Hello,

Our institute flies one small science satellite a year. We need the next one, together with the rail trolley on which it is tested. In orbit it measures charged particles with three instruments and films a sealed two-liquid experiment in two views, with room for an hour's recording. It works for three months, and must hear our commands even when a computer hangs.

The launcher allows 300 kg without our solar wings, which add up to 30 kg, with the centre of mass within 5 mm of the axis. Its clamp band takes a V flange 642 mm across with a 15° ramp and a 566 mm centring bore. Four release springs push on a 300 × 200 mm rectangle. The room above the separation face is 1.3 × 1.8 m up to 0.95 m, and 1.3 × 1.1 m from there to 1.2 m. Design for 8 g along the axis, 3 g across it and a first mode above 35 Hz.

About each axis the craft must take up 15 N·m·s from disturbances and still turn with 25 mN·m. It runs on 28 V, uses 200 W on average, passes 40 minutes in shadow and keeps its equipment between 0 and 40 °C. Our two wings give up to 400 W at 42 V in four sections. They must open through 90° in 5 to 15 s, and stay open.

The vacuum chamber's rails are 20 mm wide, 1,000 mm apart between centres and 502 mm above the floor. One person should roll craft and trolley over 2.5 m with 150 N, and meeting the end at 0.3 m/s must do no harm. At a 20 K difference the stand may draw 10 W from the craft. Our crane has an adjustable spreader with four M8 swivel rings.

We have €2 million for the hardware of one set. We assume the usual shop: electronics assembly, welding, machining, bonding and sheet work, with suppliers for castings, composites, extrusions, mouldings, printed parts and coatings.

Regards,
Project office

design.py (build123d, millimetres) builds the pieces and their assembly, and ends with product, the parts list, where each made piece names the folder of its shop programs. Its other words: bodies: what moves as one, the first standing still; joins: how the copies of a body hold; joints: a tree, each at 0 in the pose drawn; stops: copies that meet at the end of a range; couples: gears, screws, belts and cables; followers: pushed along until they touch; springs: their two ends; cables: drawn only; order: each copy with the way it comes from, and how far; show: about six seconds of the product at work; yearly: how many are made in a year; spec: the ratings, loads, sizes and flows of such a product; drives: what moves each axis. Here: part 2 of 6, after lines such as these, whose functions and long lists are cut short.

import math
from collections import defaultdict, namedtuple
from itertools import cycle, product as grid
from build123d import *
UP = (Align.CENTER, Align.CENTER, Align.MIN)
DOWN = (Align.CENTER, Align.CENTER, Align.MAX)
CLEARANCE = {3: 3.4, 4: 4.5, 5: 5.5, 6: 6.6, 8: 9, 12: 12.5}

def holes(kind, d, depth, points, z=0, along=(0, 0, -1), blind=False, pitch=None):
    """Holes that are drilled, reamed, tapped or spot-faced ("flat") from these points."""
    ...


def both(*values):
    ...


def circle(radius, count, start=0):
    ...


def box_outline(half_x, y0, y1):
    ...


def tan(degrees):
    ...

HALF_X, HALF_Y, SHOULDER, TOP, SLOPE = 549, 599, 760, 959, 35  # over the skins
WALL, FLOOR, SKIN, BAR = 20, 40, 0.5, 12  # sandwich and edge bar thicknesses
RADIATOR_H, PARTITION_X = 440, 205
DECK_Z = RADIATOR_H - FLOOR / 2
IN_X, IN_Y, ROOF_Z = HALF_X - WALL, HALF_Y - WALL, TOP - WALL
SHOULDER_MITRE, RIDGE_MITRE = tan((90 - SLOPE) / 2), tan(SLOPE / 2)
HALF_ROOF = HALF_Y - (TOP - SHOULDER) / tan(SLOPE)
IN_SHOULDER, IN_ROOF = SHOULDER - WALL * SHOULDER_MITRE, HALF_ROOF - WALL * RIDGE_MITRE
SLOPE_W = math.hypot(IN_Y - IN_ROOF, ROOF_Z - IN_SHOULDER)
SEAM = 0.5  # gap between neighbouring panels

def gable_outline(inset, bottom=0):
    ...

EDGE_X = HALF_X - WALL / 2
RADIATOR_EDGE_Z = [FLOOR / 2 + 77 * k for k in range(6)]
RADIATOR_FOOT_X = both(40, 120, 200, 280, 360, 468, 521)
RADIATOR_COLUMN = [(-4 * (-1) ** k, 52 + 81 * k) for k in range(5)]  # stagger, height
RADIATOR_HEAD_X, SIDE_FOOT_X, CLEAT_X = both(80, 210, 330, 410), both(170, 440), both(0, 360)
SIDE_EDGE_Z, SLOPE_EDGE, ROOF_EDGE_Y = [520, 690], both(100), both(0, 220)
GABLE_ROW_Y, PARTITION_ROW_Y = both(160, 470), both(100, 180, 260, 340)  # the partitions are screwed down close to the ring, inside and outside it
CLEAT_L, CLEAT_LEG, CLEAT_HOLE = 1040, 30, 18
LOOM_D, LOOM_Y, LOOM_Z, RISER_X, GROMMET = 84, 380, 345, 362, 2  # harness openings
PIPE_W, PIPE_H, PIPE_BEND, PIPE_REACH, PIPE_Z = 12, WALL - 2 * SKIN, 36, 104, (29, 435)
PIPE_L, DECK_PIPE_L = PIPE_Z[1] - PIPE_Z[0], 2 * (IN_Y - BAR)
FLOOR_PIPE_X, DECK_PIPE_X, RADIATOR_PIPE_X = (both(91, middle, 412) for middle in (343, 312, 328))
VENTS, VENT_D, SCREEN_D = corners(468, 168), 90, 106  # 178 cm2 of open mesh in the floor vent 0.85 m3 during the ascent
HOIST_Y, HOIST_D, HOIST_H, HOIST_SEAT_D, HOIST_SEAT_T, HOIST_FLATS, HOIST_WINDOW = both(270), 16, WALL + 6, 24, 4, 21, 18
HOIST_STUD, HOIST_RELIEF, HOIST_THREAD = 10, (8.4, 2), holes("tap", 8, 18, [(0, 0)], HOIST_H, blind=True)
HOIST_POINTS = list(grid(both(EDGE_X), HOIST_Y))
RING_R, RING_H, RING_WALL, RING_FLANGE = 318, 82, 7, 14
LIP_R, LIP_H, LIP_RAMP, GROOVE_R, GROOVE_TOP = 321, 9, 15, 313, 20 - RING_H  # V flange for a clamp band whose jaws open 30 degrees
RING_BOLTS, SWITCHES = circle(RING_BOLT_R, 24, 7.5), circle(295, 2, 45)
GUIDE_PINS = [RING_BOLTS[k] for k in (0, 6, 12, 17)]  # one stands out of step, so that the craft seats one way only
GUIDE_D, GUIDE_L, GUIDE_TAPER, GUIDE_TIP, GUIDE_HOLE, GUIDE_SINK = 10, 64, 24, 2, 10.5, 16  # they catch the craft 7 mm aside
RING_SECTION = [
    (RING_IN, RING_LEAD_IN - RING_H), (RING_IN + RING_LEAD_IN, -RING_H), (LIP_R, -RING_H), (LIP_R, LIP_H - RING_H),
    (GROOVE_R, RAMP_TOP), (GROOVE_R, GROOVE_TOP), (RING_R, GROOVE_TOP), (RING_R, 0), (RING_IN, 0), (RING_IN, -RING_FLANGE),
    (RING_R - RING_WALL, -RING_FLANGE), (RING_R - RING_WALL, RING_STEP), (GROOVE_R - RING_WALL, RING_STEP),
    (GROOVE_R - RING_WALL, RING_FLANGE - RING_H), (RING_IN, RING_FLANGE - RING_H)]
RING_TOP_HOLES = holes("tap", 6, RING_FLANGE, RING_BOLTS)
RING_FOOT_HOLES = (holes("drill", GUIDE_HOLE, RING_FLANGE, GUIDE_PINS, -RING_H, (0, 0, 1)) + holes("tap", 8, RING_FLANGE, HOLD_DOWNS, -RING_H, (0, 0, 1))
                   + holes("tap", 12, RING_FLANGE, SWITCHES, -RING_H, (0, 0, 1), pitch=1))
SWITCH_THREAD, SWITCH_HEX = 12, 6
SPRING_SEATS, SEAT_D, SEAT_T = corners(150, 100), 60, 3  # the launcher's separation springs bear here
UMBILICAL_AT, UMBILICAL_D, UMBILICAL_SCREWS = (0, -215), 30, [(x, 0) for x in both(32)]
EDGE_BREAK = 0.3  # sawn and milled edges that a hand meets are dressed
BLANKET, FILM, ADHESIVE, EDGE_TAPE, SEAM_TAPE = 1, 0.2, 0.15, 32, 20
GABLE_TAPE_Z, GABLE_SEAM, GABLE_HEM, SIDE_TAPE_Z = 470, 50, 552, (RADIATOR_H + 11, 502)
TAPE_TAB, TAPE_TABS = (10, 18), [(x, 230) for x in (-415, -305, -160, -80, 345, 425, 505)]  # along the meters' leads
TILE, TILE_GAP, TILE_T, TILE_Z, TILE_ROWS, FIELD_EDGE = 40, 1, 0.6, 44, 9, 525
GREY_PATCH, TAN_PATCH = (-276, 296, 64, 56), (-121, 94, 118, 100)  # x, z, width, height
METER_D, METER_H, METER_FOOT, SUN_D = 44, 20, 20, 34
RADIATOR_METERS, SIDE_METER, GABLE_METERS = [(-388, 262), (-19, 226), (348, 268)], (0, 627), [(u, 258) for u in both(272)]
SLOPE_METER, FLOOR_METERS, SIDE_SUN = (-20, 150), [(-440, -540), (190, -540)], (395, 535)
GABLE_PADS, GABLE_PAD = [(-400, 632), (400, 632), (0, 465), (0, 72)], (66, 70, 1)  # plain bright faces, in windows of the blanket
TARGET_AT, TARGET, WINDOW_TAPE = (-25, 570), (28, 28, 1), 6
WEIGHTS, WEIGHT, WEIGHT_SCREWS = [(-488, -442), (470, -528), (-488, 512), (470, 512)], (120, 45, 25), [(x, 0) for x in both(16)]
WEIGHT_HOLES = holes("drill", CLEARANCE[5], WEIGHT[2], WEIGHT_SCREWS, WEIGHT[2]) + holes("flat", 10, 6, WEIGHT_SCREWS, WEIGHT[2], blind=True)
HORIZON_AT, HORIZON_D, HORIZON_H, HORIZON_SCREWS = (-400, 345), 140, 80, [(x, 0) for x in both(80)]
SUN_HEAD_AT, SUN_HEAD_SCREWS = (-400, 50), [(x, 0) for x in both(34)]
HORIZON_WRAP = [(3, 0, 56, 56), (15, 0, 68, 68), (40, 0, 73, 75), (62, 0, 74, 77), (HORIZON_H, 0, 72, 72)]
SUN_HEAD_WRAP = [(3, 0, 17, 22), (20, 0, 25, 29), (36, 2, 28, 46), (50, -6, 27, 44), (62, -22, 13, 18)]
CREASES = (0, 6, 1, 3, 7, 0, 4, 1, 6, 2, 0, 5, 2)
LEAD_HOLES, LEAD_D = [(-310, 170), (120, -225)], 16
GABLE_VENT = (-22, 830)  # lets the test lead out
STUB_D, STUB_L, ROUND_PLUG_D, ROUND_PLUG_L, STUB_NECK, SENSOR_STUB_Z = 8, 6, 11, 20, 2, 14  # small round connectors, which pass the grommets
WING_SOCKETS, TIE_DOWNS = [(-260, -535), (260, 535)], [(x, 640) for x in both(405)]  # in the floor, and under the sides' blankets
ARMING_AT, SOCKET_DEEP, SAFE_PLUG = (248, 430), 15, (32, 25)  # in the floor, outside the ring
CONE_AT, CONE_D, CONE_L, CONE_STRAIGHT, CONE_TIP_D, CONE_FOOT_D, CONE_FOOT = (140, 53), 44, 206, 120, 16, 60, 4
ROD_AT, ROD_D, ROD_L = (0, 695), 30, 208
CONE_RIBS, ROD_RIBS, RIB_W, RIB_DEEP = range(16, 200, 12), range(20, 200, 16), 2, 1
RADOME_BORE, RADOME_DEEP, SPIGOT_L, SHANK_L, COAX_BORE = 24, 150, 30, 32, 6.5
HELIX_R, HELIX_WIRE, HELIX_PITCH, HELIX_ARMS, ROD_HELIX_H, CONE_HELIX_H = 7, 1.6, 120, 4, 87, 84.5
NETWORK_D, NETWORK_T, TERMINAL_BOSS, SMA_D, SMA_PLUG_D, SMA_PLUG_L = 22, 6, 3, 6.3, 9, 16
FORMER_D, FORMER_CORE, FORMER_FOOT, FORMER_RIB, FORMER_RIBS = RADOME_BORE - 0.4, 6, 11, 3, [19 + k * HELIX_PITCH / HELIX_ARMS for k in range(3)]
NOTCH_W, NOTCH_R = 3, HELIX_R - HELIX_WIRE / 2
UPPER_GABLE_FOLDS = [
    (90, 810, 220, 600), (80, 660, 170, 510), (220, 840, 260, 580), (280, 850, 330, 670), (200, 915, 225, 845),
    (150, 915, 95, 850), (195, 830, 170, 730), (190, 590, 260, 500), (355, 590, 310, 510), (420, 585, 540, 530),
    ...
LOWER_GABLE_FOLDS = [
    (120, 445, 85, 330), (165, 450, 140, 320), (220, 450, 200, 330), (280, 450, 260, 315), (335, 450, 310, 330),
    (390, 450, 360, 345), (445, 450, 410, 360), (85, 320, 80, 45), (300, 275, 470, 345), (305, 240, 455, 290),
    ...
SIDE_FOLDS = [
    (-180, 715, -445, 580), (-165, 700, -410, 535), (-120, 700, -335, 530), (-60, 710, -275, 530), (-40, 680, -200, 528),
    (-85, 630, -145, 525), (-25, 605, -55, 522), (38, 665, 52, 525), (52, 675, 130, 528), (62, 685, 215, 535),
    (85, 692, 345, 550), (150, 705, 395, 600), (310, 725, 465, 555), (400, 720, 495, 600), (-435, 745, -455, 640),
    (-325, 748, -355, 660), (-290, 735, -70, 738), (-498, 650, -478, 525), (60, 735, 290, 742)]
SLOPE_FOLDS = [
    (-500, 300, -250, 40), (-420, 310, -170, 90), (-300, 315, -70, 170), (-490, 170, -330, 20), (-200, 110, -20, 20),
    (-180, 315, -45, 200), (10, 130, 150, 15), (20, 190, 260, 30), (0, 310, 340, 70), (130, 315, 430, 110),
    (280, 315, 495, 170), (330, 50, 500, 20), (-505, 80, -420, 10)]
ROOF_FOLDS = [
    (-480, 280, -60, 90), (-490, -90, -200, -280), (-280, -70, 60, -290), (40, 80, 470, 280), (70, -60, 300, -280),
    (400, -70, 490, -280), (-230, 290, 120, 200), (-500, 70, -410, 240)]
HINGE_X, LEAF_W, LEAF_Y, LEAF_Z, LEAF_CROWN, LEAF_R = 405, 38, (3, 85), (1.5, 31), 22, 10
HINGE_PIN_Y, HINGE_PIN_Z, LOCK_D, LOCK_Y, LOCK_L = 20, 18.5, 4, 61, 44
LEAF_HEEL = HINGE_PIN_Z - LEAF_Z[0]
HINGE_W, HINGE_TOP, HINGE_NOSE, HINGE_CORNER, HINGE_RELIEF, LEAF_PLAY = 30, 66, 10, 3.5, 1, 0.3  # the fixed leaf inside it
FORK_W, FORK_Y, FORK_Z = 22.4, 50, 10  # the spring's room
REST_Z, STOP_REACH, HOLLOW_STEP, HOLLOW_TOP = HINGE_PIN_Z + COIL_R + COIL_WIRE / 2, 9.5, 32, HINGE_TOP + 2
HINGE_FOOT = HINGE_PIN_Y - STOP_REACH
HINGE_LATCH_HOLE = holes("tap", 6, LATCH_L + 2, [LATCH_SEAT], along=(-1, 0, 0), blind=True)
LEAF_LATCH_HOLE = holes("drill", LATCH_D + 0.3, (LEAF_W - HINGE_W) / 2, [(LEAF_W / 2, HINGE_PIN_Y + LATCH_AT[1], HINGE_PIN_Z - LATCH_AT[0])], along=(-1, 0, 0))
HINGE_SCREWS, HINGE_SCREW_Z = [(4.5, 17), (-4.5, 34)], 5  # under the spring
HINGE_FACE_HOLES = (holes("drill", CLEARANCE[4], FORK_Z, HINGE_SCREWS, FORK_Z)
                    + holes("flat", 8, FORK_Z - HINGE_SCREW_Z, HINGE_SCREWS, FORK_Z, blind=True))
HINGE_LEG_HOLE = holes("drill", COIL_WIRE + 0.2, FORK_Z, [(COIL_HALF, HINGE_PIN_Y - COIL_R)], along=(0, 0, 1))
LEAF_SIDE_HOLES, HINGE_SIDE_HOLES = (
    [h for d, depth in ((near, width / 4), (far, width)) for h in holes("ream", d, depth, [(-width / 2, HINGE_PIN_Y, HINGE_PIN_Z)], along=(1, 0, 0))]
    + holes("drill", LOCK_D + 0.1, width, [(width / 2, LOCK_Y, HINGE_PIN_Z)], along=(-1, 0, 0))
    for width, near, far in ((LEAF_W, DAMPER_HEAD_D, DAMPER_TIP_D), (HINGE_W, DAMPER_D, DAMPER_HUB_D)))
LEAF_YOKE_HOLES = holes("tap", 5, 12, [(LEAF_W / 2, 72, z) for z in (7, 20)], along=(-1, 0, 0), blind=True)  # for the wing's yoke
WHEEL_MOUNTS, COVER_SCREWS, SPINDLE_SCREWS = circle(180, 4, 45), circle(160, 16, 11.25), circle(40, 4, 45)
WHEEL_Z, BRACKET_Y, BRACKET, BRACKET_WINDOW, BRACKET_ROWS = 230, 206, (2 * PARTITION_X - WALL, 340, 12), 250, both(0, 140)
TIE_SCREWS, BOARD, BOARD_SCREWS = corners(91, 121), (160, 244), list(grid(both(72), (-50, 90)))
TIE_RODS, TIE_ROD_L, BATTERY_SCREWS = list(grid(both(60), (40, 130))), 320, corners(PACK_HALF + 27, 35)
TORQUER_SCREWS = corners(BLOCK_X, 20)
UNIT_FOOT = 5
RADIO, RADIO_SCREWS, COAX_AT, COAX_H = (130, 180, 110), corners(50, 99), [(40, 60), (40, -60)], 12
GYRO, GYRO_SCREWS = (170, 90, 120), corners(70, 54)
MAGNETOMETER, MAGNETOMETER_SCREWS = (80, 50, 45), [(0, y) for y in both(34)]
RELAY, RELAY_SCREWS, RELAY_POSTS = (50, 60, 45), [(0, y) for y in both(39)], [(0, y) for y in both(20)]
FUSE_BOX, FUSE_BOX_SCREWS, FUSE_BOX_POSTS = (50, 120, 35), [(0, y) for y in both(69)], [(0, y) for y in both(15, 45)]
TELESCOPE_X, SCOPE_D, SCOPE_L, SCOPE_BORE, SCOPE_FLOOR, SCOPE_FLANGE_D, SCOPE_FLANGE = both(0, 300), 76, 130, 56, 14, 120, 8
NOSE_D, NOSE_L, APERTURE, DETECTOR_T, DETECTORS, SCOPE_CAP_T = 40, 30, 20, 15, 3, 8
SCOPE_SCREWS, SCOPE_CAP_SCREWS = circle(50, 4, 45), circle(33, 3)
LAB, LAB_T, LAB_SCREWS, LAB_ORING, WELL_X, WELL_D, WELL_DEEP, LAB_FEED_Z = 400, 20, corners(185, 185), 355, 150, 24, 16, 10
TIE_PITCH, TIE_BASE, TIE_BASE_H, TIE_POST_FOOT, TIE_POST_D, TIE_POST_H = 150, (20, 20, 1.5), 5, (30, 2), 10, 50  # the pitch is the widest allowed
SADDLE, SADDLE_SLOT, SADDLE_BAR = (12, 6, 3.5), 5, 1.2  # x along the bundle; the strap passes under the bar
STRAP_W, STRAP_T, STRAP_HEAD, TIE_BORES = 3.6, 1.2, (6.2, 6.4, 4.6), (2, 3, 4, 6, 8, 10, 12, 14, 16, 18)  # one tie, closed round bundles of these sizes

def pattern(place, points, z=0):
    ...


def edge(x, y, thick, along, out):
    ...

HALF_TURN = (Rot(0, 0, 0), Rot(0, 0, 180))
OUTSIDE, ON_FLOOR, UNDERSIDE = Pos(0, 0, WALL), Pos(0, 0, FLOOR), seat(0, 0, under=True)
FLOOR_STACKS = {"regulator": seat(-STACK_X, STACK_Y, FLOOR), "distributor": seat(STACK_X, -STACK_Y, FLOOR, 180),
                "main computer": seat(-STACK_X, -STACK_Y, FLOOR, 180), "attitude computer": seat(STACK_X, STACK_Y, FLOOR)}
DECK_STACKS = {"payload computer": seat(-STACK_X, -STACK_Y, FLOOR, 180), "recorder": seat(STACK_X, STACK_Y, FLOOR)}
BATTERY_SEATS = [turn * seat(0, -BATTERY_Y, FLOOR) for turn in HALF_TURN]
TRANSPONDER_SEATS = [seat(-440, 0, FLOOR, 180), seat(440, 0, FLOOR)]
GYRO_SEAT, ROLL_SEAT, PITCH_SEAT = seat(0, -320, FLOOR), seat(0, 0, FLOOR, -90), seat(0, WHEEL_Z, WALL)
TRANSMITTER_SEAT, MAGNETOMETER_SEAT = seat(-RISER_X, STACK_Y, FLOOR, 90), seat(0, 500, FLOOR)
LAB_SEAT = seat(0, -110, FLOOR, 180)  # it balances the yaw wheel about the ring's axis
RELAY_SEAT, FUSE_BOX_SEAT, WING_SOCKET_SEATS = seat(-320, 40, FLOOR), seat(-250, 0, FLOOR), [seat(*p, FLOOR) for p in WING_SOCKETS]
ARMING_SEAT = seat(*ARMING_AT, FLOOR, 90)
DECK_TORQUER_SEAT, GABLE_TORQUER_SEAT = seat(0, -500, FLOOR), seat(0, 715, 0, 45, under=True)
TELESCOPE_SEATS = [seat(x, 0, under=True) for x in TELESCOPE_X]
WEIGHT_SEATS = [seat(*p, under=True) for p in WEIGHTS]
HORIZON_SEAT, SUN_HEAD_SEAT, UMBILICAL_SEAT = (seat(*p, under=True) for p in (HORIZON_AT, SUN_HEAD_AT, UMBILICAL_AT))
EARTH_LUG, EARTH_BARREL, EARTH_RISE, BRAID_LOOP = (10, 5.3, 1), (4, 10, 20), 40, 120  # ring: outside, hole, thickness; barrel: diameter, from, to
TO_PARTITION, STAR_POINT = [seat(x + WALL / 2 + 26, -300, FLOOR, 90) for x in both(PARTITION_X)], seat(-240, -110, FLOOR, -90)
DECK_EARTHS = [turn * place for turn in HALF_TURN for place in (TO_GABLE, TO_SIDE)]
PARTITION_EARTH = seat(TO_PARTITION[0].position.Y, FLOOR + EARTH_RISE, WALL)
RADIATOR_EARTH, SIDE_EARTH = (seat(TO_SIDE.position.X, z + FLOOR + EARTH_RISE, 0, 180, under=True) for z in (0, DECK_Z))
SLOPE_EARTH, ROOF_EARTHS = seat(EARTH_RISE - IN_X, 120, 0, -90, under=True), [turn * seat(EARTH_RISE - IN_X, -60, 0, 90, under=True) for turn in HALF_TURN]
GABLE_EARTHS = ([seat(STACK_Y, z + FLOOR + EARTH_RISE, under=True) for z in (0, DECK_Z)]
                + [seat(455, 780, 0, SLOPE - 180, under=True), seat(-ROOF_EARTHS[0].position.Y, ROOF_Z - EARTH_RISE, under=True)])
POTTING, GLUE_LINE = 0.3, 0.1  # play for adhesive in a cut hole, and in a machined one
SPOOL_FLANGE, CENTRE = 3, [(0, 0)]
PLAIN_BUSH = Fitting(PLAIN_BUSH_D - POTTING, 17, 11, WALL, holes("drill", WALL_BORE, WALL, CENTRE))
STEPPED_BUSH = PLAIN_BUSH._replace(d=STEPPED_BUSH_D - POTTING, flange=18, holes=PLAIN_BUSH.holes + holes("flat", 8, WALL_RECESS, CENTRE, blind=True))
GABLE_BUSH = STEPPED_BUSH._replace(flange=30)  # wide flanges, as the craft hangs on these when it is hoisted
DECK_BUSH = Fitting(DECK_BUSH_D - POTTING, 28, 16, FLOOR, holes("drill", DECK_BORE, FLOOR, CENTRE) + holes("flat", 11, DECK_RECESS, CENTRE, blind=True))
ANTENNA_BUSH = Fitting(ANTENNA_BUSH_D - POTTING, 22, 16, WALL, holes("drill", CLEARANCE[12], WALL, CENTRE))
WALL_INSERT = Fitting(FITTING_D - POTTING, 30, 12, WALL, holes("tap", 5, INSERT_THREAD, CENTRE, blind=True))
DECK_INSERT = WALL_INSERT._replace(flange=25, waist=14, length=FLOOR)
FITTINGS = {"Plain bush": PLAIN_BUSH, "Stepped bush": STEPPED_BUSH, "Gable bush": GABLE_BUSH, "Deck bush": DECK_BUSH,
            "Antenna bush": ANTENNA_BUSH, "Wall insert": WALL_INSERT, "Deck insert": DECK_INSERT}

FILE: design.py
def pipe_seats(runs, y=0):
    """The ends of neighbouring pipes bend opposite ways."""
    return [Pos(x, y) * HALF_TURN[1 - k % 2] for k, x in enumerate(runs)]


Pipes = namedtuple("Pipes", "piece length seats")
Panel = namedtuple("Panel", "name thick outline core fittings openings bars pipes", defaults=[None])
PARTITION_ROWS = list(grid(both(PARTITION_X), PARTITION_ROW_Y))
DECK_OUTLINE, DECK_CORE = box_outline(IN_X, -IN_Y, IN_Y), box_outline(IN_X - BAR, BAR - IN_Y, IN_Y - BAR)
DECK_SIDES = [edge(0, side * IN_Y, FLOOR, (-side, 0), (0, side)) for side in (-1, 1)]
DECK_ENDS = [edge(side * IN_X, 0, FLOOR, (0, side), (side, 0)) for side in (-1, 1)]
FLOOR_PANEL = Panel("Floor", FLOOR, DECK_OUTLINE, DECK_CORE, {
    "Deck bush": pattern(ON_FLOOR, RING_BOLTS) + pattern(UNDERSIDE, PARTITION_ROWS),
    "Deck insert": [p for places, points in (
        (FLOOR_STACKS.values(), TIE_SCREWS), (BATTERY_SEATS, BATTERY_SCREWS), (TRANSPONDER_SEATS, RADIO_SCREWS),
        ([GYRO_SEAT], GYRO_SCREWS), ([ROLL_SEAT], WHEEL_MOUNTS), (WEIGHT_SEATS, WEIGHT_SCREWS), ([HORIZON_SEAT], HORIZON_SCREWS),
        ([SUN_HEAD_SEAT], SUN_HEAD_SCREWS), ([UMBILICAL_SEAT, ARMING_SEAT, *WING_SOCKET_SEATS], UMBILICAL_SCREWS), ([RELAY_SEAT], RELAY_SCREWS),
        ([FUSE_BOX_SEAT], FUSE_BOX_SCREWS), ([*DECK_EARTHS, *TO_PARTITION, STAR_POINT], CENTRE)) for place in places for p in pattern(place, points)]},
    [(*p, d) for d, points in ((UMBILICAL_D + 1, [UMBILICAL_AT, ARMING_AT, *WING_SOCKETS]), (LEAD_D, LEAD_HOLES), (VENT_D, VENTS)) for p in points],
    {"Floor bar": DECK_SIDES, "End bar": DECK_ENDS}, Pipes("Deck heat pipe", DECK_PIPE_L, pipe_seats(FLOOR_PIPE_X)))
DECK_PANEL = Panel("Deck", FLOOR, DECK_OUTLINE, DECK_CORE, {
    "Deck bush": pattern(ON_FLOOR, PARTITION_ROWS),
    "Deck insert": [p for places, points in (
        (DECK_STACKS.values(), TIE_SCREWS), ([TRANSMITTER_SEAT], RADIO_SCREWS), ([MAGNETOMETER_SEAT], MAGNETOMETER_SCREWS),
        ([LAB_SEAT], LAB_SCREWS), ([DECK_TORQUER_SEAT], TORQUER_SCREWS), (DECK_EARTHS, CENTRE)) for place in places for p in pattern(place, points)]},
    [(x, 0, LOOM_D) for x in both(RISER_X)], {"Deck bar": DECK_SIDES, "End bar": DECK_ENDS}, Pipes("Deck heat pipe", DECK_PIPE_L, pipe_seats(DECK_PIPE_X)))
PARTITION_MID = (FLOOR + DECK_Z) / 2
PARTITION_PANEL = Panel("Partition", WALL, box_outline(IN_Y, FLOOR, DECK_Z), box_outline(IN_Y - BAR, FLOOR + BAR, DECK_Z - BAR), {
    "Plain bush": pattern(OUTSIDE, [(BRACKET_Y, WHEEL_Z + z) for z in BRACKET_ROWS]), "Wall insert": pattern(PITCH_SEAT, WHEEL_MOUNTS) + [PARTITION_EARTH]},
    [(y, LOOM_Z, LOOM_D) for y in both(LOOM_Y)], {
    "Partition upright": [edge(side * IN_Y, PARTITION_MID, WALL, (0, 1), (side, 0)) for side in (-1, 1)],
    "Partition bar": [edge(0, FLOOR, WALL, (1, 0), (0, -1)), edge(0, DECK_Z, WALL, (1, 0), (0, 1))]})
GABLE_POST_L, SLOPE_BAR_L, ROOF_BAR_L = 740, 314, 600
SLOPE_COS, SLOPE_SIN = math.cos(math.radians(SLOPE)), math.sin(math.radians(SLOPE))
GABLE_PANEL = Panel("Gable", WALL, gable_outline(WALL), gable_outline(WALL + BAR), {
    "Gable bush": pattern(OUTSIDE, grid(GABLE_ROW_Y, (FLOOR / 2, RADIATOR_H))),
    "Wall insert": pattern(GABLE_TORQUER_SEAT, TORQUER_SCREWS) + GABLE_EARTHS}, [(*GABLE_VENT, LEAD_D)], {
    "Gable post": [edge(side * IN_Y, GABLE_POST_L / 2, WALL, (0, 1), (side, 0)) for side in (-1, 1)],
    "Slope bar": [edge(side * (IN_Y + IN_ROOF) / 2, (IN_SHOULDER + ROOF_Z) / 2, WALL, (-side * SLOPE_COS, SLOPE_SIN), (side * SLOPE_SIN, SLOPE_COS))
                  for side in (-1, 1)],
    "Roof bar": [edge(0, ROOF_Z, WALL, (1, 0), (0, 1))]})
RADIATOR_SCREWS = (list(grid(both(EDGE_X), RADIATOR_EDGE_Z)) + [(x, FLOOR / 2) for x in RADIATOR_FOOT_X]
                   + [(x + stagger, z) for x in both(PARTITION_X) for stagger, z in RADIATOR_COLUMN])
HINGE_FEET = [(x + u, v) for x in both(HINGE_X) for u, v in HINGE_SCREWS]
RADIATOR_OUTLINE, SIDE_OUTLINE = box_outline(HALF_X, 0, RADIATOR_H), box_outline(HALF_X, RADIATOR_H + SEAM, IN_SHOULDER - SEAM)
SLOPE_OUTLINE, ROOF_OUTLINE = box_outline(HALF_X, SEAM, SLOPE_W - SEAM), box_outline(HALF_X, SEAM - IN_ROOF, IN_ROOF - SEAM)
RADIATOR_PANEL = Panel("Radiator", WALL, RADIATOR_OUTLINE, RADIATOR_OUTLINE, {
    "Plain bush": pattern(OUTSIDE, RADIATOR_SCREWS + HINGE_FEET), "Antenna bush": pattern(OUTSIDE, [CONE_AT]), "Wall insert": [RADIATOR_EARTH],
    "Stepped bush": pattern(OUTSIDE, [(x, RADIATOR_H - FLOOR / 4) for x in RADIATOR_HEAD_X])}, [], {},
    Pipes("Heat pipe", PIPE_L, pipe_seats(RADIATOR_PIPE_X, sum(PIPE_Z) / 2)))
SIDE_PANEL = Panel("Side", WALL, SIDE_OUTLINE, SIDE_OUTLINE, {
    "Stepped bush": pattern(OUTSIDE, [*grid(both(EDGE_X), SIDE_EDGE_Z), *grid(SIDE_FOOT_X, [RADIATOR_H + FLOOR / 4]), *grid(CLEAT_X, [IN_SHOULDER - CLEAT_HOLE])]),
    "Antenna bush": pattern(OUTSIDE, [ROD_AT]), "Wall insert": pattern(OUTSIDE, TIE_DOWNS) + [SIDE_EARTH]}, [(*SIDE_SUN, LEAD_D)], {})
SLOPE_PANEL = Panel("Slope", WALL, SLOPE_OUTLINE, SLOPE_OUTLINE, {
    "Stepped bush": pattern(OUTSIDE, grid(both(EDGE_X), [SLOPE_W / 2 + s for s in SLOPE_EDGE])), "Wall insert": [SLOPE_EARTH]}, [], {
    "Shoulder cleat": [Location((0, 0, 0), (90 - SLOPE, 0, 180))], "Ridge cleat": [Location((0, SLOPE_W, 0), (-SLOPE, 0, 0))]})
ROOF_PANEL = Panel("Roof", WALL, ROOF_OUTLINE, ROOF_OUTLINE, {
    "Stepped bush": pattern(OUTSIDE, [*grid(both(EDGE_X), ROOF_EDGE_Y), *grid(CLEAT_X, both(IN_ROOF - CLEAT_HOLE))]),
    "Wall insert": [p for place in TELESCOPE_SEATS for p in pattern(place, SCOPE_SCREWS)] + ROOF_EARTHS},
    [(x, 0, NOSE_D + 2) for x in TELESCOPE_X] + [(*p, HOIST_D + 1) for p in HOIST_POINTS], {})

# Edge bars: length along x, width between the skins, and the holes in the face at z = 0
EdgeBar = namedtuple("EdgeBar", "length width holes")
WALL_CORE, FLOOR_CORE = WALL - 2 * SKIN, FLOOR - 2 * SKIN
FLOOR_BAR = EdgeBar(2 * IN_X, FLOOR_CORE, holes("tap", 4, BAR, [*grid(RADIATOR_FOOT_X, [0]), *[(x, z - FLOOR / 2) for x, z in HINGE_FEET]]))
DECK_BAR = EdgeBar(2 * IN_X, FLOOR_CORE, holes("tap", 4, BAR, [*grid(RADIATOR_HEAD_X, [-FLOOR / 4]), *grid(SIDE_FOOT_X, [FLOOR / 4])]))
END_BAR = EdgeBar(2 * (IN_Y - BAR), FLOOR_CORE, holes("tap", 4, BAR, grid(GABLE_ROW_Y, [0])))
PARTITION_UPRIGHT = EdgeBar(DECK_Z - FLOOR, WALL_CORE, holes("tap", 4, BAR, [(z - PARTITION_MID, -stagger) for stagger, z in RADIATOR_COLUMN]))
PARTITION_BAR = EdgeBar(2 * (IN_Y - BAR), WALL_CORE, holes("tap", 6, BAR, grid(PARTITION_ROW_Y, [0])))
GABLE_POST = EdgeBar(GABLE_POST_L, WALL_CORE, holes("tap", 4, BAR, [(z - GABLE_POST_L / 2, 0) for z in RADIATOR_EDGE_Z + SIDE_EDGE_Z]))
SLOPE_BAR = EdgeBar(SLOPE_BAR_L, WALL_CORE, holes("tap", 4, BAR, grid(SLOPE_EDGE, [0])))
ROOF_BAR = EdgeBar(ROOF_BAR_L, WALL_CORE, holes("tap", 4, BAR, grid(ROOF_EDGE_Y, [0])) + holes("tap", HOIST_STUD, BAR, grid(HOIST_Y, [0])))
CLEAT_HOLES = holes("tap", 4, BAR, grid(CLEAT_X, [CLEAT_HOLE]))

# Blankets: outline, folds, round windows (x, y, diameter), square ones (x, y, width, height), and two earth tabs
Blanket = namedtuple("Blanket", "outline folds rounds squares tabs")
EARTH_TAB, TAB_TUCK, TAB_X, TAB_Y = (10, 60), 0.4, both(HALF_X - EDGE_TAPE / 2), both(IN_Y - BAR / 2)  # under the edge tape
WINDOW = 4  # a window is so much wider than what stands in it
PAD_WINDOWS = [(*p, GABLE_PAD[0] + WINDOW, GABLE_PAD[1] + WINDOW) for p in GABLE_PADS]
UPPER_GABLE_BLANKET = Blanket(gable_outline(0, GABLE_TAPE_Z), UPPER_GABLE_FOLDS, [(*GABLE_VENT, LEAD_D)],
                              PAD_WINDOWS + [(*TARGET_AT, TARGET[0] + WINDOW, TARGET[1] + WINDOW)], [(u, 600) for u in TAB_Y])
LOWER_GABLE_BLANKET = Blanket(box_outline(HALF_Y, 0, GABLE_TAPE_Z), LOWER_GABLE_FOLDS,
                              [(*p, METER_FOOT + WINDOW) for p in GABLE_METERS], PAD_WINDOWS, [(u, 240) for u in TAB_Y])
SIDE_BLANKET = Blanket(box_outline(HALF_X, RADIATOR_H, SHOULDER), SIDE_FOLDS,
                       [(*ROD_AT, ROD_D + WINDOW), (*SIDE_METER, METER_FOOT + WINDOW), (*SIDE_SUN, SUN_D + WINDOW)], [], [(x, 620) for x in TAB_X])
SLOPE_BLANKET = Blanket(box_outline(HALF_X, SEAM - WALL * SHOULDER_MITRE, SLOPE_W + WALL * RIDGE_MITRE - SEAM), SLOPE_FOLDS,
                        [(*SLOPE_METER, METER_FOOT + WINDOW)], [], [(x, SLOPE_W / 2) for x in TAB_X])
ROOF_BLANKET = Blanket(box_outline(HALF_X, -HALF_ROOF, HALF_ROOF), ROOF_FOLDS,
                       [(x, 0, NOSE_D + WINDOW) for x in TELESCOPE_X],
                       [(*p, WALL + HOIST_WINDOW, HOIST_WINDOW) for p in grid(both(HALF_X), HOIST_Y)], [(x, 110) for x in TAB_X])
FLOOR_BLANKET = Blanket(box_outline(HALF_X, -HALF_Y, HALF_Y), [],
                        [(0, 0, 2 * LIP_R + WINDOW), (*HORIZON_AT, 184), (*SUN_HEAD_AT, 108), (*LEAD_HOLES[0], LEAD_D)]
                        + [(*p, VENT_D + WINDOW) for p in VENTS] + [(*p, UMBILICAL_D + WINDOW) for p in WING_SOCKETS] + [(*ARMING_AT, SAFE_PLUG[0] + WINDOW)]
                        + [(*p, METER_FOOT + WINDOW) for p in FLOOR_METERS], [(x, y, WEIGHT[0] + WINDOW, WEIGHT[1] + WINDOW) for x, y in WEIGHTS],
                        [(x, 0) for x in both(IN_X - EDGE_TAPE)])


# ---- Features that many pieces share
def profile(points):
    """A half section (radius, z), to revolve about z."""
    with BuildSketch(Plane.XZ) as half:
        Polygon(*points, align=None)
    return half.sketch


def solid_of(outline):
    with BuildPart() as turned:
        revolve(profile([(0, outline[0][1]), *outline, (0, outline[-1][1])]), Axis.Z)
    return turned.part


def cut_holes(bores):
    """Cuts the holes in the piece being built; a blind thread is drilled three pitches deeper."""
    kinds = defaultdict(list)
    for h in bores:
        kinds[h.d, h.depth].append(Plane(h.at, z_dir=h.along))
        if h.kind == "tap" and h.blind:
            kinds[h.d - h.pitch, h.depth + 3 * h.pitch].append(Plane(h.at, z_dir=h.along))
    for (d, depth), mouths in kinds.items():
        with Locations(*mouths):
            Cylinder(d / 2, depth, align=UP, mode=Mode.SUBTRACT)

def plate(size, bores=(), radius=0):
    """A block on z = 0 with rounded upright edges and its holes."""
    with BuildPart() as block:
        Box(*size, align=UP)
        if radius:
            fillet(block.edges().filter_by(Axis.Z), radius)
        cut_holes(bores)
    return block.part


def annulus(outer, inner, height, bores=()):
    with BuildPart() as ring:
        with BuildSketch():
            Circle(outer / 2)
            if inner:
                Circle(inner / 2, mode=Mode.SUBTRACT)
        extrude(amount=height)
        cut_holes(bores)
    return ring.part


def socket_stub(mouth, behind=0):
    """Adds a small round socket to the piece being built; its plug's face comes to lie on the plane `mouth`."""
    with Locations(mouth.offset(-STUB_NECK - behind)):
        Cylinder(STUB_D / 2, behind + STUB_NECK + STUB_L, align=UP)


def dress_ends(bar, axis):
    """Breaks the sawn edges of the piece being built."""
    ends = bar.faces().sort_by(axis)
    chamfer(ends[0].edges() + ends[-1].edges(), EDGE_BREAK)


def box_tube(length, width, height, wall, corner=0, bores=(), open_ends=False):
    with BuildPart() as tube:
        with BuildSketch(Plane.YZ):
            for inset, mode in ((0, Mode.ADD), (wall, Mode.SUBTRACT)):
                if corner > inset:
                    RectangleRounded(width - 2 * inset, height - 2 * inset, corner - inset, mode=mode)
                else:
                    Rectangle(width - 2 * inset, height - 2 * inset, mode=mode)
        extrude(amount=length / 2, both=True)
        if open_ends:
            dress_ends(tube, Axis.X)
        cut_holes(bores)
    return tube.part


# ---- Honeycomb panels
def panel_face(panel, outline, flanges=False):
    cutouts = defaultdict(list)
    for piece, places in panel.fittings.items():
        cutouts[(FITTINGS[piece].flange if flanges else FITTINGS[piece].d) + POTTING] += [(p.position.X, p.position.Y) for p in places]
    for x, y, d in panel.openings:
        cutouts[d].append((x, y))
    with BuildSketch() as face:
        Polygon(*outline, align=None)
        for d, points in cutouts.items():
            with Locations(*points):
                Circle(d / 2, mode=Mode.SUBTRACT)
    return face.sketch


def skin(panel):
    with BuildPart() as sheet:
        extrude(panel_face(panel, panel.outline), SKIN)
    return sheet.part


def pipe_face(length, play=0):
    """A run along y, with both ends bent toward +x."""
    with BuildSketch() as face:
        for half, mode in (((PIPE_W + play) / 2, Mode.ADD), (-(PIPE_W + play) / 2, Mode.SUBTRACT)):
            with Locations((PIPE_REACH, 0)):
                RectangleRounded(2 * (PIPE_REACH + half), length - PIPE_W + 2 * half, PIPE_BEND + half, mode=mode)
        split(bisect_by=Plane.YZ.offset(PIPE_REACH + play / 2), keep=Keep.BOTTOM)
    return face.sketch


def core(panel):
    with BuildPart() as slab:
        extrude(panel_face(panel, panel.core, flanges=True), panel.thick - 2 * SKIN)
        if panel.pipes:
            with BuildSketch(Plane.XY.offset(panel.thick - 2 * SKIN)):
                with Locations(*panel.pipes.seats):
                    add(pipe_face(panel.pipes.length, POTTING))
            extrude(amount=-PIPE_H, mode=Mode.SUBTRACT)
    return slab.part


def edge_bar(bar):
    with BuildPart() as solid:
        Box(bar.length, bar.width, BAR, align=DOWN)
        cut_holes(bar.holes)
    return solid.part


def cleat_section(turn):
    c, s = math.cos(math.radians(turn)), math.sin(math.radians(turn))
    tip = (-CLEAT_LEG * c, -CLEAT_LEG * s)
    return [(CLEAT_LEG, 0), (0, 0), tip, (tip[0] + BAR * s, tip[1] - BAR * c), (BAR * tan(turn / 2), -BAR), (CLEAT_LEG, -BAR)]


def cleat(turn):
    with BuildPart() as angle:
        with BuildSketch(Plane.YZ):
            Polygon(*cleat_section(turn), align=None)
        extrude(amount=CLEAT_L / 2, both=True)
        cut_holes(CLEAT_HOLES)
    return angle.part


def spool_outline(size):
    """A spigot through each skin, a flange under it, and a waist that foaming adhesive keys into the core."""
    upper = [(size.d / 2 - 0.2, 0), (size.d / 2, -0.2), (size.d / 2, -SKIN), (size.flange / 2, -SKIN),
             (size.flange / 2, -SKIN - SPOOL_FLANGE), (size.waist / 2, -SKIN - SPOOL_FLANGE)]
    return upper + [(r, -size.length - z) for r, z in upper[::-1]]


def fitting(size):
    with BuildPart() as spool:
        revolve(profile([(0, 0), *spool_outline(size), (0, -size.length)]), Axis.Z)
        cut_holes(size.holes)
    return spool.part


def make_floor_skin():
    return skin(FLOOR_PANEL)


def make_floor_core():
    return core(FLOOR_PANEL)


def make_deck_skin():
    return skin(DECK_PANEL)


def make_deck_core():
    return core(DECK_PANEL)


def make_partition_skin():
    return skin(PARTITION_PANEL)


def make_partition_core():
    return core(PARTITION_PANEL)


def make_gable_skin():
    return skin(GABLE_PANEL)


def make_gable_core():
    return core(GABLE_PANEL)


def make_radiator_skin():
    return skin(RADIATOR_PANEL)


def make_radiator_core():
    return core(RADIATOR_PANEL)


def make_side_skin():
    return skin(SIDE_PANEL)


def make_side_core():
    return core(SIDE_PANEL)


def make_slope_skin():
    return skin(SLOPE_PANEL)


def make_slope_core():
    return core(SLOPE_PANEL)


def make_roof_skin():
    return skin(ROOF_PANEL)


def make_roof_core():
    return core(ROOF_PANEL)


def make_floor_bar():
    return edge_bar(FLOOR_BAR)


def make_deck_bar():
    return edge_bar(DECK_BAR)


def make_end_bar():
    return edge_bar(END_BAR)


def make_partition_upright():
    return edge_bar(PARTITION_UPRIGHT)


def make_partition_bar():
    return edge_bar(PARTITION_BAR)


def make_gable_post():
    return edge_bar(GABLE_POST)


def make_slope_bar():
    return edge_bar(SLOPE_BAR)


def make_roof_bar():
    return edge_bar(ROOF_BAR)


def make_shoulder_cleat():
    return cleat(90 - SLOPE)


def make_ridge_cleat():
    return cleat(SLOPE)


def make_plain_bush():
    return fitting(PLAIN_BUSH)


def make_stepped_bush():
    return fitting(STEPPED_BUSH)


def make_gable_bush():
    return fitting(GABLE_BUSH)


def make_deck_bush():
    return fitting(DECK_BUSH)


def make_antenna_bush():
    return fitting(ANTENNA_BUSH)


HOIST_OUTLINE = [(HOIST_STUD / 2 - 1, -BAR), (HOIST_STUD / 2, 1 - BAR), (HOIST_STUD / 2, 0), (HOIST_D / 2, 0), (HOIST_D / 2, HOIST_H - HOIST_SEAT_T),
                 (HOIST_SEAT_D / 2, HOIST_H - HOIST_SEAT_T), (HOIST_SEAT_D / 2, HOIST_H)]


def make_hoist_bush():
    with BuildPart() as bush:
        add(solid_of(HOIST_OUTLINE))
        with BuildSketch():
            Circle(HOIST_STUD / 2)
            Circle(HOIST_RELIEF[0] / 2, mode=Mode.SUBTRACT)
        extrude(amount=-HOIST_RELIEF[1], mode=Mode.SUBTRACT)
        Box(HOIST_FLATS, 2 * HOIST_SEAT_D, 2 * HOIST_H, mode=Mode.INTERSECT)
        cut_holes(HOIST_THREAD)
    return bush.part


def make_wall_insert():
    return fitting(WALL_INSERT)


def make_deck_insert():
    return fitting(DECK_INSERT)


def heat_pipe(length):
    with BuildPart() as pipe:
        extrude(pipe_face(length), PIPE_H)
    return pipe.part


def make_heat_pipe():
    return heat_pipe(PIPE_L)


def make_deck_heat_pipe():
    return heat_pipe(DECK_PIPE_L)


def make_earth_lug():
    (outer, hole, thick), (d, start, end) = EARTH_LUG, EARTH_BARREL
    with BuildPart() as lug:
        with BuildSketch():
            Circle(outer / 2)
            Rectangle(end, d, align=(Align.MIN, Align.CENTER))
            Circle(hole / 2, mode=Mode.SUBTRACT)
        extrude(amount=thick)
        with Locations(Plane((start, 0, (d + thick) / 2), z_dir=(1, 0, 0))):
            Cylinder(d / 2, end - start, align=UP)
    return lug.part


def make_vent_screen():
    return annulus(SCREEN_D, 0, SKIN)


def make_wall_grommet():
    return annulus(LOOM_D, LOOM_D - 2 * GROMMET, WALL)


def make_deck_grommet():
    return annulus(LOOM_D, LOOM_D - 2 * GROMMET, FLOOR)


def make_wall_lead_grommet():
    return annulus(LEAD_D, LEAD_D - 2 * GROMMET, WALL)


def make_floor_lead_grommet():
    return annulus(LEAD_D, LEAD_D - 2 * GROMMET, FLOOR)


def tie_saddle(height):
    """Adds the slotted saddle to the mount being built."""
    with Locations((0, 0, height)):
        Box(*SADDLE, align=DOWN)
    with Locations((0, 0, height - SADDLE_BAR)):
        Box(SADDLE_SLOT, SADDLE[1], SADDLE[2] - SADDLE_BAR, align=DOWN, mode=Mode.SUBTRACT)


def make_tie_base():
    with BuildPart() as base:
        add(plate(TIE_BASE, radius=3))
        tie_saddle(TIE_BASE_H)
    return base.part


def make_tie_post():
    with BuildPart() as post:
        Cylinder(TIE_POST_FOOT[0] / 2, TIE_POST_FOOT[1], align=UP)
        Cylinder(TIE_POST_D / 2, TIE_POST_H - SADDLE[2], align=UP)
        tie_saddle(TIE_POST_H)
    return post.part


def make_cable_tie(bore):
    """Closed round the saddle's bar and a bundle along x that lies on z = 0; its tail is cut flush."""
    with BuildPart() as tie:
        with BuildSketch(Plane.YZ):
            for out, mode in ((STRAP_T, Mode.ADD), (0, Mode.SUBTRACT)):
                with Locations((0, bore / 2)):
                    Circle(bore / 2 + out, mode=mode)
                side = [(SADDLE[1] / 2 + out, -SADDLE_BAR - out), (SADDLE[1] / 2 + out, out), (min(bore, SADDLE[1]) / 2 + out, bore / 2 + out)]
                Polygon(*side, *[(-y, z) for y, z in side[::-1]], align=None, mode=mode)
        extrude(amount=STRAP_W / 2, both=True)
        with Locations((0, 0, bore + STRAP_T / 2)):
            Box(*STRAP_HEAD, align=UP)
    return tie.part


def make_adapter_ring():
    with BuildPart() as ring:
        revolve(profile(RING_SECTION), Axis.Z)
        cut_holes(RING_TOP_HOLES + RING_FOOT_HOLES)
        with Locations(*[(*p, -RING_H) for p in GUIDE_PINS]):
            Cone(GUIDE_SINK / 2, 0, GUIDE_SINK / 2, align=UP, mode=Mode.SUBTRACT)
    return ring.part


def make_spring_seat():
    return annulus(SEAT_D, 0, SEAT_T)


SWITCH_MOUTH = Plane.XY.offset(SWITCH_HEX + STUB_NECK)


def make_separation_switch():
    """Screwed down into the ring's foot; a pad, or the launcher's flange, presses its plunger in flush"""
    with BuildPart() as switch:
        with BuildSketch():
            RegularPolygon(7, 6, major_radius=False)
        extrude(amount=SWITCH_HEX)
        Cylinder(6, SWITCH_THREAD, align=DOWN)
        Cylinder(3, RING_FLANGE, align=DOWN)
        socket_stub(SWITCH_MOUTH)
    return switch.part


# ---- Blankets, tapes and mirrors
def faceted(facets):
    return Solid(Shell([Face(Wire.make_polygon(facet)) for facet in facets])).fix()


def fold(x0, y0, x1, y1, z):
    """A slack fold on the plane z: a slim ridge."""
    a, b = Vector(x0, y0, z), Vector(x1, y1, z)
    width = min(14 + (b - a).length / 10, 38)
    middle, across = a + (b - a) * 0.45, (b - a).normalized().cross(Vector(0, 0, width / 2))
    rim, crest = [a, middle + across, b, middle - across], middle + Vector(0, 0, width / 4.5)
    return faceted([rim[::-1]] + [[p, q, crest] for p, q in zip(rim, rim[1:] + rim[:1])])


def blanket_face(size):
    with BuildSketch() as face:
        Polygon(*size.outline, align=None)
        for x, y, d in size.rounds:
            with Locations((x, y)):
                Circle(d / 2, mode=Mode.SUBTRACT)
        for x, y, width, height in size.squares + [(*p, *EARTH_TAB) for p in size.tabs]:
            with Locations((x, y)):
                RectangleRounded(width, height, WINDOW, mode=Mode.SUBTRACT)
    return face.sketch


def blanket(size):
    """The quilt lies slack, so that its films don't press on each other; its stitched hem is left out"""
    with BuildPart() as sheet:
        with BuildSketch():
            Polygon(*size.outline, align=None)
        extrude(amount=BLANKET)
        if size.folds:
            add([fold(*ends, BLANKET) for ends in size.folds])
            add([fold(*ends, 0) for ends in size.folds], mode=Mode.SUBTRACT)
        extrude(blanket_face(size), 20, both=True, mode=Mode.INTERSECT)
    return sheet.part


def make_upper_gable_blanket():
    return blanket(UPPER_GABLE_BLANKET)


def make_lower_gable_blanket():
    return blanket(LOWER_GABLE_BLANKET)


def make_side_blanket():
    return blanket(SIDE_BLANKET)


def make_slope_blanket():
    return blanket(SLOPE_BLANKET)


def make_roof_blanket():
    return blanket(ROOF_BLANKET)


def make_floor_blanket():
    return blanket(FLOOR_BLANKET)


def make_earth_tab():
    """A strip of foil folded in between all the films, and stuck to bare skin with conductive adhesive; drawn as a plate"""
    return plate((*[side + 2 * TAB_TUCK for side in EARTH_TAB], BLANKET), radius=WINDOW + TAB_TUCK)


def make_gable_tape():
    """Along the seams of a gable's blanket, and folded round its edge onto sides, slopes and roof."""
    with BuildPart() as tape:
        with BuildSketch():
            Polygon(*gable_outline(-BLANKET - FILM), align=None)
            Polygon(*gable_outline(EDGE_TAPE, SEAM_TAPE), align=None, mode=Mode.SUBTRACT)
            with Locations((0, GABLE_TAPE_Z)):
                Rectangle(2 * HALF_Y, SEAM_TAPE)
                Rectangle(GABLE_PAD[0] + WINDOW + 2 * WINDOW_TAPE, SEAM_TAPE, mode=Mode.SUBTRACT)
            with Locations((GABLE_SEAM, TOP / 2)):
                Rectangle(SEAM_TAPE * 0.6, TOP)
            with Locations((GABLE_HEM, 0)):
                Rectangle(SEAM_TAPE * 0.6, SHOULDER + SEAM_TAPE, align=(Align.CENTER, Align.MIN))
        extrude(amount=FILM)
        with BuildSketch():
            Polygon(*gable_outline(-BLANKET - FILM, RADIATOR_H), align=None)
            Polygon(*gable_outline(-BLANKET), align=None, mode=Mode.SUBTRACT)
        extrude(amount=-EDGE_TAPE)
        cut_holes(holes("drill", HOIST_WINDOW, 2 * BLANKET, [(y, TOP, -WALL / 2 - BLANKET - ADHESIVE) for y in HOIST_Y], along=(0, 1, 0)))
    return tape.part


def make_window_tape():
    """Binds the cut edge of a window in the blanket."""
    with BuildPart() as tape:
        with BuildSketch():
            RectangleRounded(*[side + WINDOW + 2 * WINDOW_TAPE for side in GABLE_PAD[:2]], WINDOW)
            Rectangle(*GABLE_PAD[:2], mode=Mode.SUBTRACT)
        extrude(amount=FILM)
    return tape.part


def make_side_tape():
    return plate((2 * (HALF_X - EDGE_TAPE), SEAM_TAPE, FILM))


def make_tape_tab():
    return plate((*TAPE_TAB, FILM))


def make_radiator_tape():
    return plate((2 * FIELD_EDGE, RADIATOR_H - TILE_Z - TILE_ROWS * TILE - 2 * TILE_GAP, FILM))


def mirror_column(width, rows):
    """Tiles on their bed of silicone, hanging down from y = 0."""
    with BuildPart() as column:
        with Locations((0, -rows * TILE / 2, 0)):
            Box(width - TILE_GAP, rows * TILE - TILE_GAP, TILE_T / 2, align=UP)
            with GridLocations(0, TILE, 1, rows):
                Box(width - TILE_GAP, TILE - TILE_GAP, TILE_T, align=UP)
    return column.part


def make_mirror_column():
    return mirror_column(TILE, TILE_ROWS)


def make_short_mirror_column():
    return mirror_column(TILE, TILE_ROWS - 1)


def make_narrow_mirror_column():
    return mirror_column(TILE / 2, TILE_ROWS)


def make_grey_patch():
    return plate((*GREY_PATCH[2:], FILM), radius=2)


def make_tan_patch():
    return plate((*TAN_PATCH[2:], FILM), radius=2)


# ---- Outer fittings
def make_gable_pad():
    return plate(GABLE_PAD, radius=2)


def make_alignment_mirror():
    return plate(TARGET, radius=2)


def make_trim_weight():
    return plate(WEIGHT, WEIGHT_HOLES)


def make_flux_meter():
    with BuildPart() as meter:
        Cylinder(METER_FOOT / 2, 2, align=UP)
        Cylinder(6, METER_H, align=UP)
        with Locations((0, 0, METER_H)):
            Cylinder(METER_D / 2, 8, align=DOWN)
        chamfer(meter.faces().sort_by(Axis.Z)[-1].edges(), 1.5)
    return meter.part


def saddle_meter(diameter):
    """A small flux meter whose foot is hollowed to an antenna lying along z."""
    with BuildPart() as meter:
        with BuildSketch(Plane.XZ.offset(-diameter / 2 + 3)):
            Circle(9)
        extrude(amount=-8)
        with BuildSketch(Plane.XZ.offset(-diameter / 2 - 5)):
            Circle(15)
        extrude(amount=-7)
        Cylinder(diameter / 2, 40, mode=Mode.SUBTRACT)
    return meter.part


def make_cone_meter():
    return saddle_meter(CONE_D)


def make_rod_meter():
    return saddle_meter(ROD_D)


SUN_MOUTH = Plane((0, 0, -WALL - STUB_NECK), z_dir=(0, 0, -1))
HORIZON_MOUTH = Plane((30, HORIZON_D / 2 - STUB_L, SENSOR_STUB_Z), z_dir=(0, 1, 0))
SUN_HEAD_MOUTH = Plane((0, 47, 42), z_dir=(0, 1, 0))


def make_sun_sensor():
    with BuildPart() as sensor:
        Cylinder(SUN_D / 2, 10, align=UP)
        chamfer(sensor.faces().sort_by(Axis.Z)[-1].edges(), 2)
        with Locations((0, 0, 10)):
            Cylinder(7, 2, align=DOWN, mode=Mode.SUBTRACT)
        socket_stub(SUN_MOUTH, WALL)
    return sensor.part


def foil_wrap(girths, count):
    """A crumpled wrap: flat facets between staggered rings of creases."""
    depths = cycle(CREASES)
    rings = [[Vector(u * (wide - d), y + v * (long - d), z) for (u, v), d in zip(circle(1, count, 180 * k / count), depths)]
             for k, (z, y, wide, long) in enumerate(girths)]
    facets = [rings[0][::-1], rings[-1]]
    for (lower, upper), k in grid(zip(rings, rings[1:]), range(count)):
        facets += [[lower[k - 1], lower[k], upper[k - 1]], [upper[k - 1], lower[k], upper[k]]]
    return faceted(facets)


def make_horizon_sensor():
    with BuildPart() as sensor:
        with BuildSketch():
            SlotCenterToCenter(2 * HORIZON_SCREWS[1][0], 20)
            Circle(HORIZON_D / 3)
        extrude(amount=UNIT_FOOT)
        add(foil_wrap(HORIZON_WRAP, 17))
        with Locations((0, 0, HORIZON_H)):
            Cylinder(40, 6, align=DOWN, mode=Mode.SUBTRACT)  # germanium window
        socket_stub(HORIZON_MOUTH, WALL)
        cut_holes(holes("drill", CLEARANCE[5], UNIT_FOOT, HORIZON_SCREWS, UNIT_FOOT))
    return sensor.part


def make_sun_head():
    with BuildPart() as head:
        with BuildSketch():
            SlotCenterToCenter(2 * SUN_HEAD_SCREWS[1][0], 20)
        extrude(amount=UNIT_FOOT)
        add(foil_wrap(SUN_HEAD_WRAP, 9))
        z, y, *_ = SUN_HEAD_WRAP[-1]
        with Locations((0, y, z)):
            Cylinder(5, 2, align=DOWN, mode=Mode.SUBTRACT)  # window
        socket_stub(SUN_HEAD_MOUTH, WALL)
        cut_holes(holes("drill", CLEARANCE[5], UNIT_FOOT, SUN_HEAD_SCREWS, UNIT_FOOT))
    return head.part


def cone_radius(z):
    return (CONE_D - (CONE_D - CONE_TIP_D) * max(z - CONE_STRAIGHT, 0) / (CONE_L - CONE_STRAIGHT)) / 2


CONE_OUTLINE = [(CONE_FOOT_D / 2, 0), (CONE_FOOT_D / 2, CONE_FOOT), (CONE_D / 2, CONE_FOOT), (CONE_D / 2, CONE_STRAIGHT), (CONE_TIP_D / 2, CONE_L)]
CONE_GROOVES = [(cone_radius(z + RIB_W) - RIB_DEEP, z) for z in CONE_RIBS]
ROD_OUTLINE = [(ROD_D / 2, 0), (ROD_D / 2, ROD_L - 1), (ROD_D / 2 - 1, ROD_L)]
ROD_GROOVES = [(ROD_D / 2 - RIB_DEEP, z) for z in ROD_RIBS]


def radome(outline, grooves):
    with BuildPart() as sleeve:
        revolve(profile([(0, 0), *outline, (0, outline[-1][1])]), Axis.Z)
        with BuildSketch(Plane.XZ):
            with Locations(*grooves):
                Rectangle(5, RIB_W, align=(Align.MIN, Align.MIN))
        revolve(axis=Axis.Z, mode=Mode.SUBTRACT)
        Cylinder(RADOME_BORE / 2, RADOME_DEEP, align=UP, mode=Mode.SUBTRACT)
    return sleeve.part


def make_cone_radome():
    return radome(CONE_OUTLINE, CONE_GROOVES)


def make_rod_radome():
    return radome(ROD_OUTLINE, ROD_GROOVES)


ANTENNA_BASE_OUTLINE = [(5, -SHANK_L), (6, 1 - SHANK_L), (6, 0), ((RADOME_BORE - GLUE_LINE) / 2, 0), ((RADOME_BORE - GLUE_LINE) / 2, SPIGOT_L)]

def make_antenna_base():
    with BuildPart() as base:
        revolve(profile([(COAX_BORE / 2, -SHANK_L), *ANTENNA_BASE_OUTLINE, (COAX_BORE / 2, SPIGOT_L)]), Axis.Z)
    return base.part


def make_antenna_feed():
    """Feeds the four arms a quarter wave apart; its rigid line ends in an SMA jack behind the base"""
    with BuildPart() as feed:
        Cylinder(NETWORK_D / 2, NETWORK_T, align=UP)
        Cylinder(NOTCH_R, NETWORK_T + TERMINAL_BOSS, align=UP)
        Cylinder(SMA_D / 2, SPIGOT_L + SHANK_L + STUB_NECK + STUB_L, align=DOWN)
    return feed.part


def make_helix_former():
    """Three notched ribs, a quarter turn of the helix apart, set the arms' radius, pitch and spacing"""
    with BuildPart() as former:
        Cylinder(FORMER_CORE / 2, FORMER_RIBS[-1], align=UP)
        Cylinder(FORMER_FOOT / 2, FORMER_RIB, align=UP)
        with Locations(*[(0, 0, z) for z in FORMER_RIBS]):
            Cylinder(FORMER_D / 2, FORMER_RIB)
        with PolarLocations(NOTCH_R, HELIX_ARMS):
            Box(FORMER_D, NOTCH_W, HELIX_PITCH, align=(Align.MIN, Align.CENTER, Align.MIN), mode=Mode.SUBTRACT)
    return former.part


def helix_arm(height):
    with BuildPart() as wire:
        with BuildLine() as path:
            Helix(HELIX_PITCH, height, HELIX_R)
        with BuildSketch(Plane(path.line @ 0, z_dir=path.line % 0)):
            Circle(HELIX_WIRE / 2)
        sweep(is_frenet=True)
    return wire.part


def make_antenna_helix():
    return helix_arm(ROD_HELIX_H)


def make_cone_helix():
    return helix_arm(CONE_HELIX_H)


# ---- Wing root hinge
def recess(width, end_y):
    """The outline of a pocket in a leaf, open toward the foot."""
    with BuildSketch() as outline:
        with Locations((0, end_y)):
            RectangleRounded(width, end_y + 2 * HINGE_CORNER, HINGE_CORNER, align=(Align.CENTER, Align.MAX))
    return outline.sketch


def make_fixed_leaf():
    with BuildPart() as leaf:
        with BuildSketch():
            Polygon(*box_outline(HINGE_W / 2, HINGE_FOOT, HINGE_TOP), align=None)
        extrude(amount=REST_Z)
        fillet(leaf.edges().filter_by(Axis.Z).group_by(Axis.Y)[-1], HINGE_CORNER)
        fillet(leaf.edges().group_by(Axis.Z)[-1].sort_by(Axis.Y)[0], HINGE_NOSE)
        extrude(Pos(0, 0, FORK_Z) * recess(FORK_W, FORK_Y), REST_Z, mode=Mode.SUBTRACT)
        with Locations((0, TILE_Z - 1, 0)):  # clears the mirrors
            Box(HINGE_W, HINGE_TOP, HINGE_RELIEF, align=(Align.CENTER, Align.MIN, Align.MIN), mode=Mode.SUBTRACT)
        cut_holes(HINGE_FACE_HOLES + HINGE_SIDE_HOLES + HINGE_LEG_HOLE + HINGE_LATCH_HOLE)
    return leaf.part


LEAF_HOLLOWS = [(HOLLOW_TOP, REST_Z), (HOLLOW_STEP, HINGE_PIN_Z + STOP_REACH)]  # end and floor of each


def leaf_profile():
    """The hood from the side: its crown curves back to the wall, and its heel turns about the pin."""
    with BuildSketch() as side:
        with Locations((LEAF_Y[0], LEAF_Z[0])):
            Rectangle(LEAF_Y[1] - LEAF_Y[0], LEAF_Z[1] - LEAF_Z[0], align=Align.MIN)
        fillet(side.vertices().group_by(Axis.X)[-1].sort_by(Axis.Y)[-1], LEAF_CROWN)
        fillet(side.vertices().group_by(Axis.X)[0].sort_by(Axis.Y)[0], LEAF_HEEL)
    return side.sketch


def make_turning_leaf():
    with BuildPart() as leaf:
        with BuildSketch() as front:
            Polygon(*box_outline(LEAF_W / 2, *LEAF_Y), align=None)
            fillet(front.vertices().group_by(Axis.Y)[-1], LEAF_R)
        extrude(amount=LEAF_Z[1])
        extrude(Plane.YZ * leaf_profile(), LEAF_W, both=True, mode=Mode.INTERSECT)
        for end_y, floor_z in LEAF_HOLLOWS:
            extrude(recess(HINGE_W + 2 * LEAF_PLAY, end_y), floor_z, mode=Mode.SUBTRACT)
        cut_holes(LEAF_SIDE_HOLES + LEAF_YOKE_HOLES + LEAF_LATCH_HOLE)
    return leaf.part
